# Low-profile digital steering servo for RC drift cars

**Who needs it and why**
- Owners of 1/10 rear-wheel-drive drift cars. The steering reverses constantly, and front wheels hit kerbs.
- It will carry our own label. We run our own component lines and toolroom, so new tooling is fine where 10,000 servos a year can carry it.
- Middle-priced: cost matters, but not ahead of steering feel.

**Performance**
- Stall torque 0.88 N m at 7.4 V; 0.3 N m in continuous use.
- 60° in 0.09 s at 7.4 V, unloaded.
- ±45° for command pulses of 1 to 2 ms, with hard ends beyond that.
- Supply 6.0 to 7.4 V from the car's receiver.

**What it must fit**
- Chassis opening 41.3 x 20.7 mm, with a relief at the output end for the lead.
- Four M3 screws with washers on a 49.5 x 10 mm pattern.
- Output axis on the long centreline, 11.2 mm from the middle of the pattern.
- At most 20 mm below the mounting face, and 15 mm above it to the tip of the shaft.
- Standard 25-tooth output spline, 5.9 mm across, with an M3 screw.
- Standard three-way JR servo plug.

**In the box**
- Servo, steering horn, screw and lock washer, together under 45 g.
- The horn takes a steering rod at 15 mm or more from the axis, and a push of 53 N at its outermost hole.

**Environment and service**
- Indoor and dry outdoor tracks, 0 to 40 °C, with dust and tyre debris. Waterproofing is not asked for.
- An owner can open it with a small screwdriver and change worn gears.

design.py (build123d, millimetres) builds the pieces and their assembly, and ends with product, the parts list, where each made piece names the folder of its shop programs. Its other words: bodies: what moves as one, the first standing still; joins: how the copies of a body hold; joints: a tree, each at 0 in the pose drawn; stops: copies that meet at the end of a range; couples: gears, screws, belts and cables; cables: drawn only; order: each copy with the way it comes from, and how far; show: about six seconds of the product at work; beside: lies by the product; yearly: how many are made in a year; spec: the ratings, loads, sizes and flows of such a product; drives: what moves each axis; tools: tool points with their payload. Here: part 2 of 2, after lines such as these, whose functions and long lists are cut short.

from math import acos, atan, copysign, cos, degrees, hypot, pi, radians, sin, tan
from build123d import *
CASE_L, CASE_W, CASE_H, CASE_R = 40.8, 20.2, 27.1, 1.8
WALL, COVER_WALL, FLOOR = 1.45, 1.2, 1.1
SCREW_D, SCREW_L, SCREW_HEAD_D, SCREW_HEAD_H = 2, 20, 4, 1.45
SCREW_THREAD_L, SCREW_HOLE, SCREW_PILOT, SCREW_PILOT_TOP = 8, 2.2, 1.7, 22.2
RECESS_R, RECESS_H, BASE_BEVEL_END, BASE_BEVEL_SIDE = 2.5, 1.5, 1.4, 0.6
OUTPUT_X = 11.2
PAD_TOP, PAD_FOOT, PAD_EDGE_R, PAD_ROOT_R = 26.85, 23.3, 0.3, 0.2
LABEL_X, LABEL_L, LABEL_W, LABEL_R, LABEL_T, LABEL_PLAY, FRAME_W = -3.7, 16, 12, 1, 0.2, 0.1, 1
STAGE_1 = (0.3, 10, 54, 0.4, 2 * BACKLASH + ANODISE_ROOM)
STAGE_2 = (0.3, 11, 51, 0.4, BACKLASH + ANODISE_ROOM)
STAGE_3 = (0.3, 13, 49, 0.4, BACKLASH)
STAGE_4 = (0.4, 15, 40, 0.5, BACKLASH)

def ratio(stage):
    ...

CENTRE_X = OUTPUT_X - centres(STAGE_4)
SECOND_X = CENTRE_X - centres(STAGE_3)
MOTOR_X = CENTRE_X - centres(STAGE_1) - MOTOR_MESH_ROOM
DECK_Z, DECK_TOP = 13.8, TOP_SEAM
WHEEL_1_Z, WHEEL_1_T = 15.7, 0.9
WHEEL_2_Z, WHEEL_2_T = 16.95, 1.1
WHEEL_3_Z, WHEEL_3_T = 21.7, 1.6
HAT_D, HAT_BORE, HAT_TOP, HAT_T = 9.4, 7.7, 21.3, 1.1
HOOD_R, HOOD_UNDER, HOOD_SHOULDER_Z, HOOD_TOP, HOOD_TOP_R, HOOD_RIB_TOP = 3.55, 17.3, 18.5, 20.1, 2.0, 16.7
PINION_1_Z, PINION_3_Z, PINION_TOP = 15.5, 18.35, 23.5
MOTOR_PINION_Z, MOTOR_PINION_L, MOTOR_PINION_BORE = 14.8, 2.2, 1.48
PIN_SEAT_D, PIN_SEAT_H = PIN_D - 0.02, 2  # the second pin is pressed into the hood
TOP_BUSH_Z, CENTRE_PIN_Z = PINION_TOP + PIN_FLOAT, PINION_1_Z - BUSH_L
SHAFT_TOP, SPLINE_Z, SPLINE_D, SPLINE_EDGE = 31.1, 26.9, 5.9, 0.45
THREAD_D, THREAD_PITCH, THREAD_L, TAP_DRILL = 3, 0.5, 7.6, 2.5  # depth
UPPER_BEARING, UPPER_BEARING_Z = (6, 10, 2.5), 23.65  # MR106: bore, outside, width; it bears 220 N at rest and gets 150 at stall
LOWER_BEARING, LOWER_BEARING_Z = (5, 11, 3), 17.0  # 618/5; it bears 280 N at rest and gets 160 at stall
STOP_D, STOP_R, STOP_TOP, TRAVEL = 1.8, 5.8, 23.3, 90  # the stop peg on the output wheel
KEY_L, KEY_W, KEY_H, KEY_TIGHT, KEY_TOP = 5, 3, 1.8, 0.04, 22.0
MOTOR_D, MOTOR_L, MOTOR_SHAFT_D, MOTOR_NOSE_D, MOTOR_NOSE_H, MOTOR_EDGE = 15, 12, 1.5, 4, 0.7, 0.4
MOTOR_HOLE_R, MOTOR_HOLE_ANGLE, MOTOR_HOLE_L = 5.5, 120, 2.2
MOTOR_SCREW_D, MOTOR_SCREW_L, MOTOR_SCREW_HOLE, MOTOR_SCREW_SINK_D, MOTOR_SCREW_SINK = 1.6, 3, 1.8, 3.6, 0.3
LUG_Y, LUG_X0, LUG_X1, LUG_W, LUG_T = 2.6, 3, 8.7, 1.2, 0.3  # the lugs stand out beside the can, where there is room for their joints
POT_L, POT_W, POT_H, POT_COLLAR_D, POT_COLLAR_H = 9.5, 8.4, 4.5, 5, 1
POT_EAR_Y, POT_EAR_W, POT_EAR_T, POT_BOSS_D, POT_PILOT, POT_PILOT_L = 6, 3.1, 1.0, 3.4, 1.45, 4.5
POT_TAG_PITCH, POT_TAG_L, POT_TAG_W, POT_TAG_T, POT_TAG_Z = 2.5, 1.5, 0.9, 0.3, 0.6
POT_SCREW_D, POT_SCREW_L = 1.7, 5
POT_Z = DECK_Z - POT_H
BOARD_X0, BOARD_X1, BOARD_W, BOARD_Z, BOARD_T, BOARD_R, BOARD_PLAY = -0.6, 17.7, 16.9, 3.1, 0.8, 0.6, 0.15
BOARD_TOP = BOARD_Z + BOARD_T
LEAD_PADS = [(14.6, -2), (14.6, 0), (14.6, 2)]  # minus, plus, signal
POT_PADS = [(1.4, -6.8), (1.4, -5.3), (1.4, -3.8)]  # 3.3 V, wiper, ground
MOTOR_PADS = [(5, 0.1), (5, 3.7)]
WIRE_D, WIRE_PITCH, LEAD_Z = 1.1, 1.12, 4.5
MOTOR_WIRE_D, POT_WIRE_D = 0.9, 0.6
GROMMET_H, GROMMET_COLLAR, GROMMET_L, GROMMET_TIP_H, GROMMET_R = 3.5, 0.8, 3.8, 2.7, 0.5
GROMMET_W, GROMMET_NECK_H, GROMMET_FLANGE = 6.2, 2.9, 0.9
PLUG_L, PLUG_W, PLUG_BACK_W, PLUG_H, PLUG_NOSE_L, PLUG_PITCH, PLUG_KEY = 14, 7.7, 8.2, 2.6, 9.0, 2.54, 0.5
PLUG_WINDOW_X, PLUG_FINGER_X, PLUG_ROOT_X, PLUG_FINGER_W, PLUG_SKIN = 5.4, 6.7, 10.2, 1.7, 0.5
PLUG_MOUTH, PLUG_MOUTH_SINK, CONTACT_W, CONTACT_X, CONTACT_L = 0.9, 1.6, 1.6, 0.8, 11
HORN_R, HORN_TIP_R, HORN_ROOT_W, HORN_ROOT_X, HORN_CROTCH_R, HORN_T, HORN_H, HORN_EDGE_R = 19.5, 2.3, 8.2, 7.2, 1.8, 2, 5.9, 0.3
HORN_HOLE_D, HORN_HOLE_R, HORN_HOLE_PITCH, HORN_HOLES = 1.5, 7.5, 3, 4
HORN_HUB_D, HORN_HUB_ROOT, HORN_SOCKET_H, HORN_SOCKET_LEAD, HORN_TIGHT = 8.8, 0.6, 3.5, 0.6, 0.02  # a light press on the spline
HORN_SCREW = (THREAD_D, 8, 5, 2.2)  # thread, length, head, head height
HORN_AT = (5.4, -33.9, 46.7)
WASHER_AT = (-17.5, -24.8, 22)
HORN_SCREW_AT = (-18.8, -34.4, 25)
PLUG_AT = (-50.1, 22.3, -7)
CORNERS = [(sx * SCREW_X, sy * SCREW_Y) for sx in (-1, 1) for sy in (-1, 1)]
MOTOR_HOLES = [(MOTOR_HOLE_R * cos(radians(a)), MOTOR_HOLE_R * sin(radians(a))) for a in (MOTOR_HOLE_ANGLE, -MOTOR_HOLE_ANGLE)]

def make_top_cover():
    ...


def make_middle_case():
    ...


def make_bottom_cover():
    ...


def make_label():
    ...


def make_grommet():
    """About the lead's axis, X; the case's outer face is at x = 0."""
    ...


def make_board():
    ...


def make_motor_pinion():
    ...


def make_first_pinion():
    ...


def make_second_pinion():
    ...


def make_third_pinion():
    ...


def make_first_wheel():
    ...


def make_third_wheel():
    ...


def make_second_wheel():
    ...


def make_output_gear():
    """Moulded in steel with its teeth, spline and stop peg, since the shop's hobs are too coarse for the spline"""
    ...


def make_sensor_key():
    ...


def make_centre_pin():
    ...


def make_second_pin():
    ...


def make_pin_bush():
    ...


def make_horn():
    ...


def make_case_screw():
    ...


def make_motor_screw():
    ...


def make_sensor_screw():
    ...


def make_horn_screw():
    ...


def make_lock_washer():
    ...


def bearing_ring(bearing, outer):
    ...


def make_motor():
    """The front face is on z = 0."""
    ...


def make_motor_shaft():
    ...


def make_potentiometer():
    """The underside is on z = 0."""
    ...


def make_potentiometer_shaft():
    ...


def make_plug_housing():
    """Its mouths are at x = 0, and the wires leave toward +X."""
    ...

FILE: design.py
def make_plug_contact():
    """A folded socket with its crimp barrel, about its own axis, X."""
    with BuildPart() as contact:
        with BuildSketch(Plane.YZ):
            RectangleRounded(CONTACT_W, CONTACT_W, 0.4)
            Rectangle(0.7, 0.7, mode=Mode.SUBTRACT)
        extrude(amount=PLUG_FINGER_X - CONTACT_X)
        with BuildSketch(Plane.YZ.offset(PLUG_FINGER_X - CONTACT_X)):
            Circle(CONTACT_W / 2 - 0.05)
        extrude(amount=CONTACT_L - PLUG_FINGER_X + CONTACT_X)
        with Locations((0, 0, CONTACT_W / 2)):  # the seam
            Box(PLUG_FINGER_X - CONTACT_X, 0.12, CONTACT_W, align=(Align.MIN, Align.CENTER, Align.CENTER), mode=Mode.SUBTRACT)
    return contact.part


# ---- Assembly

def meshing(angle, teeth, mate_teeth, toward):
    """The angle of a gear that lies in the direction toward from one that stands at angle."""
    return toward + 180 + 180 / mate_teeth - (angle - toward) * teeth / mate_teeth


TURN_3 = meshing(0, STAGE_4[2], STAGE_4[1], 180) % (360 / STAGE_4[1])
TURN_2 = meshing(TURN_3, STAGE_3[2], STAGE_3[1], 180)
TURN_1 = meshing(TURN_2, STAGE_2[2], STAGE_2[1], 0)
TURN_MOTOR = meshing(TURN_1, STAGE_1[2], STAGE_1[1], 180)
PLUG_PLACE = Location((*PLUG_AT[:2], 0), PLUG_AT[2])
SCREW_LEAN = degrees(atan((HORN_SCREW[2] - HORN_SCREW[0]) / 2 / (HORN_SCREW[1] - 0.36)))
HORN_SCREW_PLACE = Location((*HORN_SCREW_AT[:2], HORN_SCREW[2] / 2 * cos(radians(SCREW_LEAN))), HORN_SCREW_AT[2]) * Rot(0, SCREW_LEAN - 90, 0)

if __name__ == "__main__":
    bush, contact = make_pin_bush(), make_plug_contact()
    case_screw, motor_screw, sensor_screw = make_case_screw(), make_motor_screw(), make_sensor_screw()
    assembly = Compound(children=[
        Location((0, 0, 0)) * make_middle_case(),  # Middle case-1
        Location((0, 0, 0)) * make_top_cover(),  # Top cover-1
        Location((0, 0, 0)) * make_bottom_cover(),  # Bottom cover-1
        *[Location((x, y, RECESS_H), (180, 0, 0)) * case_screw for x, y in CORNERS],  # Case screw
        Location((LABEL_X, 0, PAD_TOP)) * make_label(),  # Label-1
        Location((OUTPUT_X, 0, LOWER_BEARING_Z)) * make_output_gear(),  # Output gear-1
        Location((OUTPUT_X, 0, KEY_TOP - KEY_H)) * make_sensor_key(),  # Sensor key-1
        Location((OUTPUT_X, 0, UPPER_BEARING_Z)) * bearing_ring(UPPER_BEARING, False),  # Upper bearing inner ring-1
        Location((OUTPUT_X, 0, UPPER_BEARING_Z)) * bearing_ring(UPPER_BEARING, True),  # Upper bearing outer ring-1
        Location((OUTPUT_X, 0, LOWER_BEARING_Z)) * bearing_ring(LOWER_BEARING, False),  # Lower bearing inner ring-1
        Location((OUTPUT_X, 0, LOWER_BEARING_Z)) * bearing_ring(LOWER_BEARING, True),  # Lower bearing outer ring-1
        Location((CENTRE_X, 0, WHEEL_3_Z + WHEEL_3_T), TURN_3) * Rot(180, 0, 0) * make_third_wheel(),  # Third wheel-1
        Location((CENTRE_X, 0, PINION_TOP), TURN_3) * Rot(180, 0, 0) * make_third_pinion(),  # Third pinion-1
        Location((SECOND_X, 0, WHEEL_2_Z), TURN_2) * make_second_wheel(),  # Second wheel-1
        Location((SECOND_X, 0, HOOD_TOP), TURN_2) * make_second_pinion(),  # Second pinion-1
        Location((CENTRE_X, 0, WHEEL_1_Z), TURN_1) * make_first_wheel(),  # First wheel-1
        Location((CENTRE_X, 0, PINION_1_Z), TURN_1) * make_first_pinion(),  # First pinion-1
        Location((CENTRE_X, 0, CENTRE_PIN_Z)) * make_centre_pin(),  # Centre pin-1
        Location((SECOND_X, 0, HOOD_TOP - PIN_SEAT_H)) * make_second_pin(),  # Second pin-1
        Location((CENTRE_X, 0, PINION_1_Z), (180, 0, 0)) * bush,  # Pin bush-1
        *[Location((x, 0, TOP_BUSH_Z)) * bush for x in (CENTRE_X, SECOND_X)],  # Pin bush
        Location((MOTOR_X, 0, DECK_Z)) * make_motor(),  # Motor-1
        Location((MOTOR_X, 0, DECK_Z)) * make_motor_shaft(),  # Motor shaft-1
        Location((MOTOR_X, 0, MOTOR_PINION_Z), TURN_MOTOR) * make_motor_pinion(),  # Motor pinion-1
        *[Location((MOTOR_X + x, y, DECK_TOP - MOTOR_SCREW_SINK)) * motor_screw for x, y in MOTOR_HOLES],  # Motor screw
        Location((OUTPUT_X, 0, POT_Z)) * make_potentiometer(),  # Potentiometer-1
        Location((OUTPUT_X, 0, POT_Z)) * make_potentiometer_shaft(),  # Potentiometer shaft-1
        *[Location((OUTPUT_X, side * POT_EAR_Y, POT_Z), (180, 0, 0)) * sensor_screw for side in (-1, 1)],  # Sensor screw
        Location((0, 0, BOARD_Z)) * make_board(),  # Board-1
        Location((CASE_L / 2, 0, LEAD_Z)) * make_grommet(),  # Grommet-1
        PLUG_PLACE * make_plug_housing(),  # Plug housing-1
        *[PLUG_PLACE * Pos(CONTACT_X, k * PLUG_PITCH, PLUG_H / 2) * contact for k in (-1, 0, 1)],  # Plug contact
        Location((*HORN_AT[:2], 0), HORN_AT[2]) * make_horn(),  # Horn-1
        HORN_SCREW_PLACE * make_horn_screw(),  # Horn screw-1
        Location((*WASHER_AT[:2], 0), WASHER_AT[2]) * make_lock_washer(),  # Lock washer-1
    ])


# ---- Cables

LEAD_LOOP_R, LEAD_LOOP_X, LEAD_BEHIND = 4.6, CASE_L / 2 + GROMMET_L - 1, (-8, 18.3, 3.2)  # the lead's way behind the case
LEAD_FAN_L = 9  # the cores spread over this length to the plug's pitch
SLACK_X, LAP = 10, 1.3  # where the inner wires turn back, and the length of a soldered lap
MOTOR_BEND_X, MOTOR_RUN_X, MOTOR_RUN_Y = 0.5, 6.5, 6.6  # the motor's wires lie in two loops under the board
POT_DROP_X, POT_LOOP_Y, POT_LOOP_R, POT_LOOP_PITCH = 3.6, -1.8, 3.2, 1.2  # the potentiometer's lie in one loop over it


def lead_core(k):
    """Core k (-1 minus, 0 plus, 1 signal) from its pad, through the grommet and round behind the case, into its contact."""
    pad, y, r = LEAD_PADS[k + 1], k * WIRE_PITCH, LEAD_LOOP_R - k * WIRE_PITCH
    plug_way = list((Rot(0, 0, PLUG_AT[2]) * Pos(-1, 0, 0)).position)
    by_plug = lambda x, pitch: list((PLUG_PLACE * Pos(x, -k * pitch, PLUG_H / 2)).position)
    return [["case", point, way] for point, way in (
        ([*pad, BOARD_TOP + WIRE_D / 2], [1, 0, 0]),
        ([CASE_L / 2 - WALL - GROMMET_FLANGE, y, LEAD_Z], [1, 0, 0]),
        ([LEAD_LOOP_X, y, LEAD_Z], [1, 0, 0]),
        ([LEAD_LOOP_X + r, LEAD_LOOP_R, LEAD_Z], [0, 1, 0]),
        ([LEAD_LOOP_X + r, LEAD_BEHIND[1] - LEAD_LOOP_R, LEAD_Z], [0, 1, 0]),
        ([LEAD_LOOP_X, LEAD_BEHIND[1] - y, LEAD_Z], [-1, 0, 0]),
        ([LEAD_BEHIND[0], LEAD_BEHIND[1] - y, LEAD_BEHIND[2]], [-1, 0.06, -0.08]),
        (by_plug(PLUG_L + LEAD_FAN_L, WIRE_PITCH), plug_way),
        (by_plug(PLUG_L, PLUG_PITCH), plug_way),
        (by_plug(CONTACT_X + CONTACT_L, PLUG_PITCH), plug_way))]


def motor_wire(side):
    """28 long, from the top of its lug to its pad on the board's outer face."""
    z, r, pad = DECK_Z - MOTOR_L + MOTOR_WIRE_D / 2, 3 * MOTOR_WIRE_D, MOTOR_PADS[side > 0]
    back = side * (MOTOR_RUN_Y - 2 * r)
    return [["case", point, way] for point, way in (
        ([MOTOR_X + LUG_X1 - LAP, side * LUG_Y, z], [1, 0, 0]),
        ([MOTOR_BEND_X, side * LUG_Y, z], [1, 0, 0]),
        ([MOTOR_RUN_X, side * MOTOR_RUN_Y, z], [1, 0, 0]),
        ([SLACK_X, side * MOTOR_RUN_Y, z], [1, 0, 0]),
        ([SLACK_X + r, side * (MOTOR_RUN_Y - r), z], [0, -side, 0]),
        ([SLACK_X, back, z], [-1, 0, 0]),
        ([*pad, BOARD_Z - MOTOR_WIRE_D / 2], [pad[0] - SLACK_X, 2 * (pad[1] - back), 0.5]))]


def sensor_wire(k):
    """32 to 40 long, from the top of its tag, down and once round under the potentiometer, into its hole in the board."""
    y, r, loop, pad = k * POT_TAG_PITCH, 3 * POT_WIRE_D, POT_LOOP_R + k * POT_LOOP_PITCH, POT_PADS[1 - k]
    high = POT_Z + POT_TAG_Z + POT_TAG_T / 2 + POT_WIRE_D / 2
    low = high - 2 * r
    return [["case", point, way] for point, way in (
        ([OUTPUT_X - POT_L / 2 - POT_TAG_L + LAP, y, high], [-1, 0, 0]),
        ([POT_DROP_X, y, high], [-1, 0, 0]),
        ([POT_DROP_X - r, y, high - r], [0, 0, -1]),
        ([POT_DROP_X, y, low], [1, 0, 0]),
        ([SLACK_X, POT_LOOP_Y + loop, low], [1, 0, 0]),
        ([SLACK_X + loop, POT_LOOP_Y, low], [0, -1, 0]),
        ([SLACK_X, POT_LOOP_Y - loop, low], [-1, 0, 0]),
        ([pad[0] + r, pad[1], low], [-1, 0, 0]),
        ([*pad, low - r], [0, 0, -1]),
        ([*pad, BOARD_TOP], [0, 0, -1]))]


STALL_TORQUE = 0.88  # N m at 7.4 V
REACH = HORN_HOLE_R + HORN_HOLE_PITCH * (HORN_HOLES - 1)  # the horn's outer hole
ROD_Z, ROD_FORCE = SHAFT_TOP - HORN_SOCKET_H + HORN_H, round(1000 * STALL_TORQUE / REACH)  # the steering rod on the fitted horn, N at stall
MOTOR = "coreless DC motor 15 x 12, shaft 1.5, 7.4 V, 30000 rpm, stall 5.4 mN m at 2.3 A, 155 C winding"
POTENTIOMETER = "servo potentiometer 5k linear, 220 deg, flatted shaft 3"
PLUG = "servo plug JR for supply and signal, 3 gilt crimp sockets at 2.54, 7.4 V 3 A"
CASE_PLASTIC = {"material": "PA6-GF30", "finish": "#262626 plastic"}
GEAR_ALLOY = {"material": "aluminium 7075-T6", "finish": "#8f8b78 anodised aluminium"}
GEAR_STEEL = {"material": "case-hardening steel 16MnCr5", "finish": "steel"}
Z = [0, 0, 1]
FROM_ABOVE, FROM_BELOW = {"from": Z, "travel": 25}, {"from": [0, 0, -1], "travel": 25}

product = {
    "name": "Low-profile digital drift servo",
    "yearly": 10000,
    "pieces": {
        "Top cover": {"folder": "top_cover", **CASE_PLASTIC},
        "Middle case": {"folder": "middle_case", **CASE_PLASTIC},
        "Bottom cover": {"folder": "bottom_cover", **CASE_PLASTIC},
        "Label": {"folder": "label", "material": "PET", "finish": "#1c1c1c plastic"},
        "Output gear": {"folder": "output_gear", "material": "alloy steel 42CrMo4", "finish": "#9d9884 nickel"},
        "First wheel": {"folder": "first_wheel", **GEAR_ALLOY},
        "Second wheel": {"folder": "second_wheel", **GEAR_ALLOY},
        "Third wheel": {"folder": "third_wheel", "material": "alloy steel 42CrMo4", "finish": "steel"},  # at stall 330 MPa at the roots and 1360 on the flanks, where 1500 would dent them
        "First pinion": {"folder": "first_pinion", **GEAR_STEEL},
        "Second pinion": {"folder": "second_pinion", **GEAR_STEEL},
        "Third pinion": {"folder": "third_pinion", **GEAR_STEEL},
        "Motor pinion": {"folder": "motor_pinion", "material": "brass C360", "finish": "brass"},
        "Centre pin": {"folder": "centre_pin", "material": "bearing steel 100Cr6", "finish": "steel"},
        "Second pin": {"folder": "second_pin", "material": "bearing steel 100Cr6", "finish": "steel"},
        "Pin bush": {"folder": "pin_bush", "material": "brass C360", "finish": "brass"},
        "Sensor key": {"folder": "sensor_key", "material": "PA6", "finish": "white plastic"},
        "Grommet": {"folder": "grommet", "material": "rubber NBR", "finish": "black rubber"},
        "Board": {"folder": "board", "material": "FR4", "finish": "green plastic"},
        "Horn": {"folder": "horn", "material": "acetal (POM)", "finish": "#1c1c1c plastic"},
        "Motor": {"bought": MOTOR, "material": "steel", "finish": "nickel", "grams": 10.8,
                  "threads": [{"male": False, "d": MOTOR_SCREW_D, "pitch": 0.35, "from": [x, y, 0], "to": [x, y, -MOTOR_HOLE_L]} for x, y in MOTOR_HOLES]},
        "Motor shaft": {"bought": MOTOR, "material": "stainless steel", "finish": "steel", "grams": 0.2},
        "Potentiometer": {"bought": POTENTIOMETER, "material": "plastic", "finish": "black plastic", "grams": 0.9},
        "Potentiometer shaft": {"bought": POTENTIOMETER, "material": "plastic", "finish": "dark grey plastic", "grams": 0.15},
        "Upper bearing inner ring": {"bought": "ball bearing MR106, 6 x 10 x 2.5", "material": "bearing steel", "finish": "steel", "grams": 0.2},
        "Upper bearing outer ring": {"bought": "ball bearing MR106, 6 x 10 x 2.5", "material": "bearing steel", "finish": "steel", "grams": 0.35},
        "Lower bearing inner ring": {"bought": "ball bearing 618/5, open, 5 x 11 x 3", "material": "bearing steel", "finish": "steel", "grams": 0.35},
        "Lower bearing outer ring": {"bought": "ball bearing 618/5, open, 5 x 11 x 3", "material": "bearing steel", "finish": "steel", "grams": 0.8},
        "Case screw": {"bought": "thread-forming pan head screw 2 x 20, cross recess", "material": "steel", "finish": "blackened steel", "grams": 0.55,
                       "threads": [{"male": True, "d": SCREW_D, "pitch": -0.63, "from": [0, 0, SCREW_THREAD_L - SCREW_L], "to": [0, 0, -SCREW_L]}]},
        "Motor screw": {"bought": "ISO7045 M1.6x3"},
        "Sensor screw": {"bought": "thread-forming pan head screw 1.7 x 5, cross recess", "material": "steel", "finish": "zinc steel", "grams": 0.1,
                         "threads": [{"male": True, "d": POT_SCREW_D, "pitch": -0.55, "from": [0, 0, 0], "to": [0, 0, -POT_SCREW_L]}]},
        "Horn screw": {"bought": "round head screw M3 x 8, cross recess, head 5", "material": "steel", "finish": "blackened steel", "grams": 0.65,
                       "threads": [{"male": True, "d": THREAD_D, "pitch": THREAD_PITCH, "from": [0, 0, 0], "to": [0, 0, -HORN_SCREW[1]]}]},
        "Lock washer": {"bought": "internal tooth lock washer M3, DIN 6797 J", "material": "spring steel", "finish": "blackened steel", "grams": 0.05},
        "Plug housing": {"bought": PLUG, "material": "plastic", "finish": "#262626 plastic", "grams": 0.25},
        "Plug contact": {"bought": PLUG, "material": "phosphor bronze", "finish": "gold", "grams": 0.06},
    },
    "bodies": {
        "case": ["Middle case-1"],
        "output": ["Output gear-1", "Sensor key-1", "Upper bearing inner ring-1", "Lower bearing outer ring-1", "Potentiometer shaft-1"],
        "third gear": ["Third wheel-1", "Third pinion-1"],
        "second gear": ["Second wheel-1", "Second pinion-1"],
        "first gear": ["First wheel-1", "First pinion-1"],
        "rotor": ["Motor shaft-1", "Motor pinion-1"],
    },
    "joins": [
        ["Label-1", "Top cover-1", "glue"],  # self-adhesive film
        ["Pin bush-1", "Middle case-1", "press"], ["Pin bush-2", "Top cover-1", "press"], ["Pin bush-3", "Top cover-1", "press"],
        ["Upper bearing outer ring-1", "Top cover-1", "press"],  # both inner rings are push fits, shut in by shoulders
        ["Lower bearing outer ring-1", "Output gear-1", "press"],
        ["Second pin-1", "Middle case-1", "press"], ["Sensor key-1", "Output gear-1", "press"], ["Potentiometer shaft-1", "Sensor key-1", "press"],
        ["First pinion-1", "First wheel-1", "press"], ["Second pinion-1", "Second wheel-1", "press"], ["Third pinion-1", "Third wheel-1", "press"],
        ["Motor shaft-1", "Motor pinion-1", "press"],
    ],
    "joints": [
        {"name": "output", "type": "hinge", "on": "case", "moves": "output", "at": [OUTPUT_X, 0, UPPER_BEARING_Z], "axis": Z, "range": [-TRAVEL, TRAVEL]},
        {"name": "third gear", "type": "hinge", "on": "case", "moves": "third gear", "at": [CENTRE_X, 0, WHEEL_3_Z], "axis": Z},
        {"name": "second gear", "type": "hinge", "on": "case", "moves": "second gear", "at": [SECOND_X, 0, HAT_TOP], "axis": Z},
        {"name": "first gear", "type": "hinge", "on": "case", "moves": "first gear", "at": [CENTRE_X, 0, WHEEL_2_Z], "axis": Z},
        {"name": "rotor", "type": "hinge", "on": "case", "moves": "rotor", "at": [MOTOR_X, 0, DECK_Z], "axis": Z},
    ],
    # The stops are hard ends. The controller's program, which isn't written here, sets neutral and keeps short of them;
    # it brakes before it reverses, sums the square of the measured current, and cuts back to 0.6 A after a second of stall
    "stops": [{"joint": "output", "at": side * TRAVEL, "between": ["Output gear-1", "Top cover-1"]} for side in (-1, 1)],
    "couples": [
        {"follows": "third gear", "drive": "output", "ratio": -ratio(STAGE_4), "between": ["Third pinion-1", "Output gear-1"]},
        {"follows": "second gear", "drive": "third gear", "ratio": -ratio(STAGE_3), "between": ["Second pinion-1", "Third wheel-1"]},
        {"follows": "first gear", "drive": "second gear", "ratio": -ratio(STAGE_2), "between": ["First pinion-1", "Second wheel-1"]},
        {"follows": "rotor", "drive": "first gear", "ratio": -ratio(STAGE_1), "between": ["Motor pinion-1", "First wheel-1"]},
    ],
    # 252 : 1, all at 7.4 V. Behind 0.35 ohm of bridge, shunt and lead the motor stalls at 2.07 A and 4.9 mN m: 0.88 N m needs 71%, and the greased train has about 77%.
    # Holding the rated torque takes 0.51 A at most, 0.83 W in the winding. Before drag, 30000 rpm gives 60 degrees in 0.084 s (0.10 s at 6 V)
    "drives": [{"joint": "output", "by": ["Motor-1", "Motor shaft-1"], "rated": 0.3, "peak": STALL_TORQUE, "speed": 667, "brake": False}],
    "tools": [{"on": "Output gear-1", "at": [OUTPUT_X, REACH, ROD_Z], "payload_kg": round(ROD_FORCE / 9.81, 1)}],
    # Rails: VBAT, 6.0 to 7.4 V from the receiver, 2.1 A at stall, by the lead's middle core and back by the grey one (J1.2, J1.1);
    #   +3V3 from regulator U2, 10 mA, for the controller U1 and the potentiometer.
    # Motor: H-bridge Q1 to Q4 (5 A; forward, reverse, coast and brake, interlocked by Q5 and Q6), two wires from the pads M1.
    #   Its current returns through the shunt R12, which U1's converter reads.
    # Potentiometer: three wires from the pads RV1; its wiper goes to U1's converter.
    # There is no brake and no stop button: the car's switch cuts VBAT.
    "cables": [
        *[{"d": WIRE_D, "finish": finish, "through": lead_core(k)} for k, finish in ((-1, "#a8a59a plastic"), (0, "black plastic"), (1, "black plastic"))],
        *[{"d": MOTOR_WIRE_D, "finish": finish, "through": motor_wire(side)} for side, finish in ((-1, "black plastic"), (1, "red plastic"))],
        *[{"d": POT_WIRE_D, "finish": finish, "through": sensor_wire(k)} for k, finish in ((-1, "black plastic"), (0, "white plastic"), (1, "red plastic"))],
    ],
    # Grease: 0.3 g of silicone gear grease with PTFE, NLGI 2, safe on nylon. Each gear gets it in its bore, on both ends and on its teeth before it goes in.
    "order": [
        {"put": ["Middle case-1"]},
        {"put": ["Pin bush-1"], **FROM_ABOVE},
        {"put": ["Potentiometer-1", "Potentiometer shaft-1"], **FROM_BELOW},  # with its three wires soldered on
        {"put": ["Sensor screw-1", "Sensor screw-2"], **FROM_BELOW},
        {"group": "first gear", "steps": [{"put": ["First wheel-1"]}, {"put": ["First pinion-1"], **FROM_ABOVE}]},
        {"put": ["@first gear"], "from": [0, -1, 0], "travel": 25},  # greased
        {"put": ["Centre pin-1", "Second pin-1"], **FROM_ABOVE},  # down to the floors of their seats, then greased
        {"group": "motor", "steps": [{"put": ["Motor-1", "Motor shaft-1"]}, {"put": ["Motor pinion-1"], **FROM_ABOVE}]},  # the flat punch stops on the shaft's end
        {"put": ["@motor"], **FROM_BELOW},  # with its two wires soldered on, and its pinion greased
        {"put": ["Motor screw-1", "Motor screw-2"], **FROM_ABOVE},  # with a thread locker that is safe on nylon
        {"group": "second gear", "steps": [{"put": ["Second wheel-1"]}, {"put": ["Second pinion-1"], **FROM_ABOVE}]},
        {"put": ["@second gear"], **FROM_ABOVE},  # greased
        {"group": "output gear", "steps": [
            {"put": ["Output gear-1"]},
            {"put": ["Sensor key-1"], **FROM_BELOW},
            {"put": ["Lower bearing inner ring-1", "Lower bearing outer ring-1"], **FROM_BELOW}]},
        {"put": ["@output gear"], **FROM_ABOVE},  # greased, and its open bearing too
        {"group": "third gear", "steps": [{"put": ["Third wheel-1"]}, {"put": ["Third pinion-1"], **FROM_BELOW}]},
        {"put": ["@third gear"], **FROM_ABOVE},  # greased
        {"group": "cover", "steps": [
            {"put": ["Top cover-1"]},
            {"put": ["Pin bush-2", "Pin bush-3"], **FROM_BELOW},
            {"put": ["Upper bearing inner ring-1", "Upper bearing outer ring-1"], **FROM_BELOW}]},
        {"put": ["@cover"], **FROM_ABOVE},
        {"put": ["Grommet-1"], **FROM_BELOW},  # threaded on the lead, which is already soldered to the board: the three go in together
        {"put": ["Board-1"], **FROM_BELOW},  # its five wires are soldered on beside the case, and folded in with it; neutral is set through the pad on its outer face
        {"put": ["Bottom cover-1"], **FROM_BELOW},
        {"put": [f"Case screw-{k}" for k in (1, 2, 3, 4)], **FROM_BELOW},
        {"put": ["Label-1"], **FROM_ABOVE},
        {"put": ["Plug housing-1", "Plug contact-1", "Plug contact-2", "Plug contact-3"], **FROM_ABOVE},
        {"put": ["Horn-1", "Horn screw-1", "Lock washer-1"], **FROM_ABOVE},
    ],
    "beside": ["Horn-1", "Horn screw-1", "Lock washer-1"],
    "show": [{"move": {"output": angle}, "seconds": seconds} for angle, seconds in ((45, 0.8), (-45, 1.0), (85, 1.3), (-85, 1.8), (0, 1.1))],
    "spec": {
        "grams": 39,  # 36 g of servo; horn, screw and washer are estimated at 3 g
        "volts": 7.4,
        "mates": [["Output gear-1", "M3"]],
        "loads": [{"joint": "output", "newton_metres": STALL_TORQUE},
                  {"on": "Output gear-1", "newtons": ROD_FORCE, "way": [0, 1, 0], "at": [OUTPUT_X, 0, SHAFT_TOP]}],
    },
}
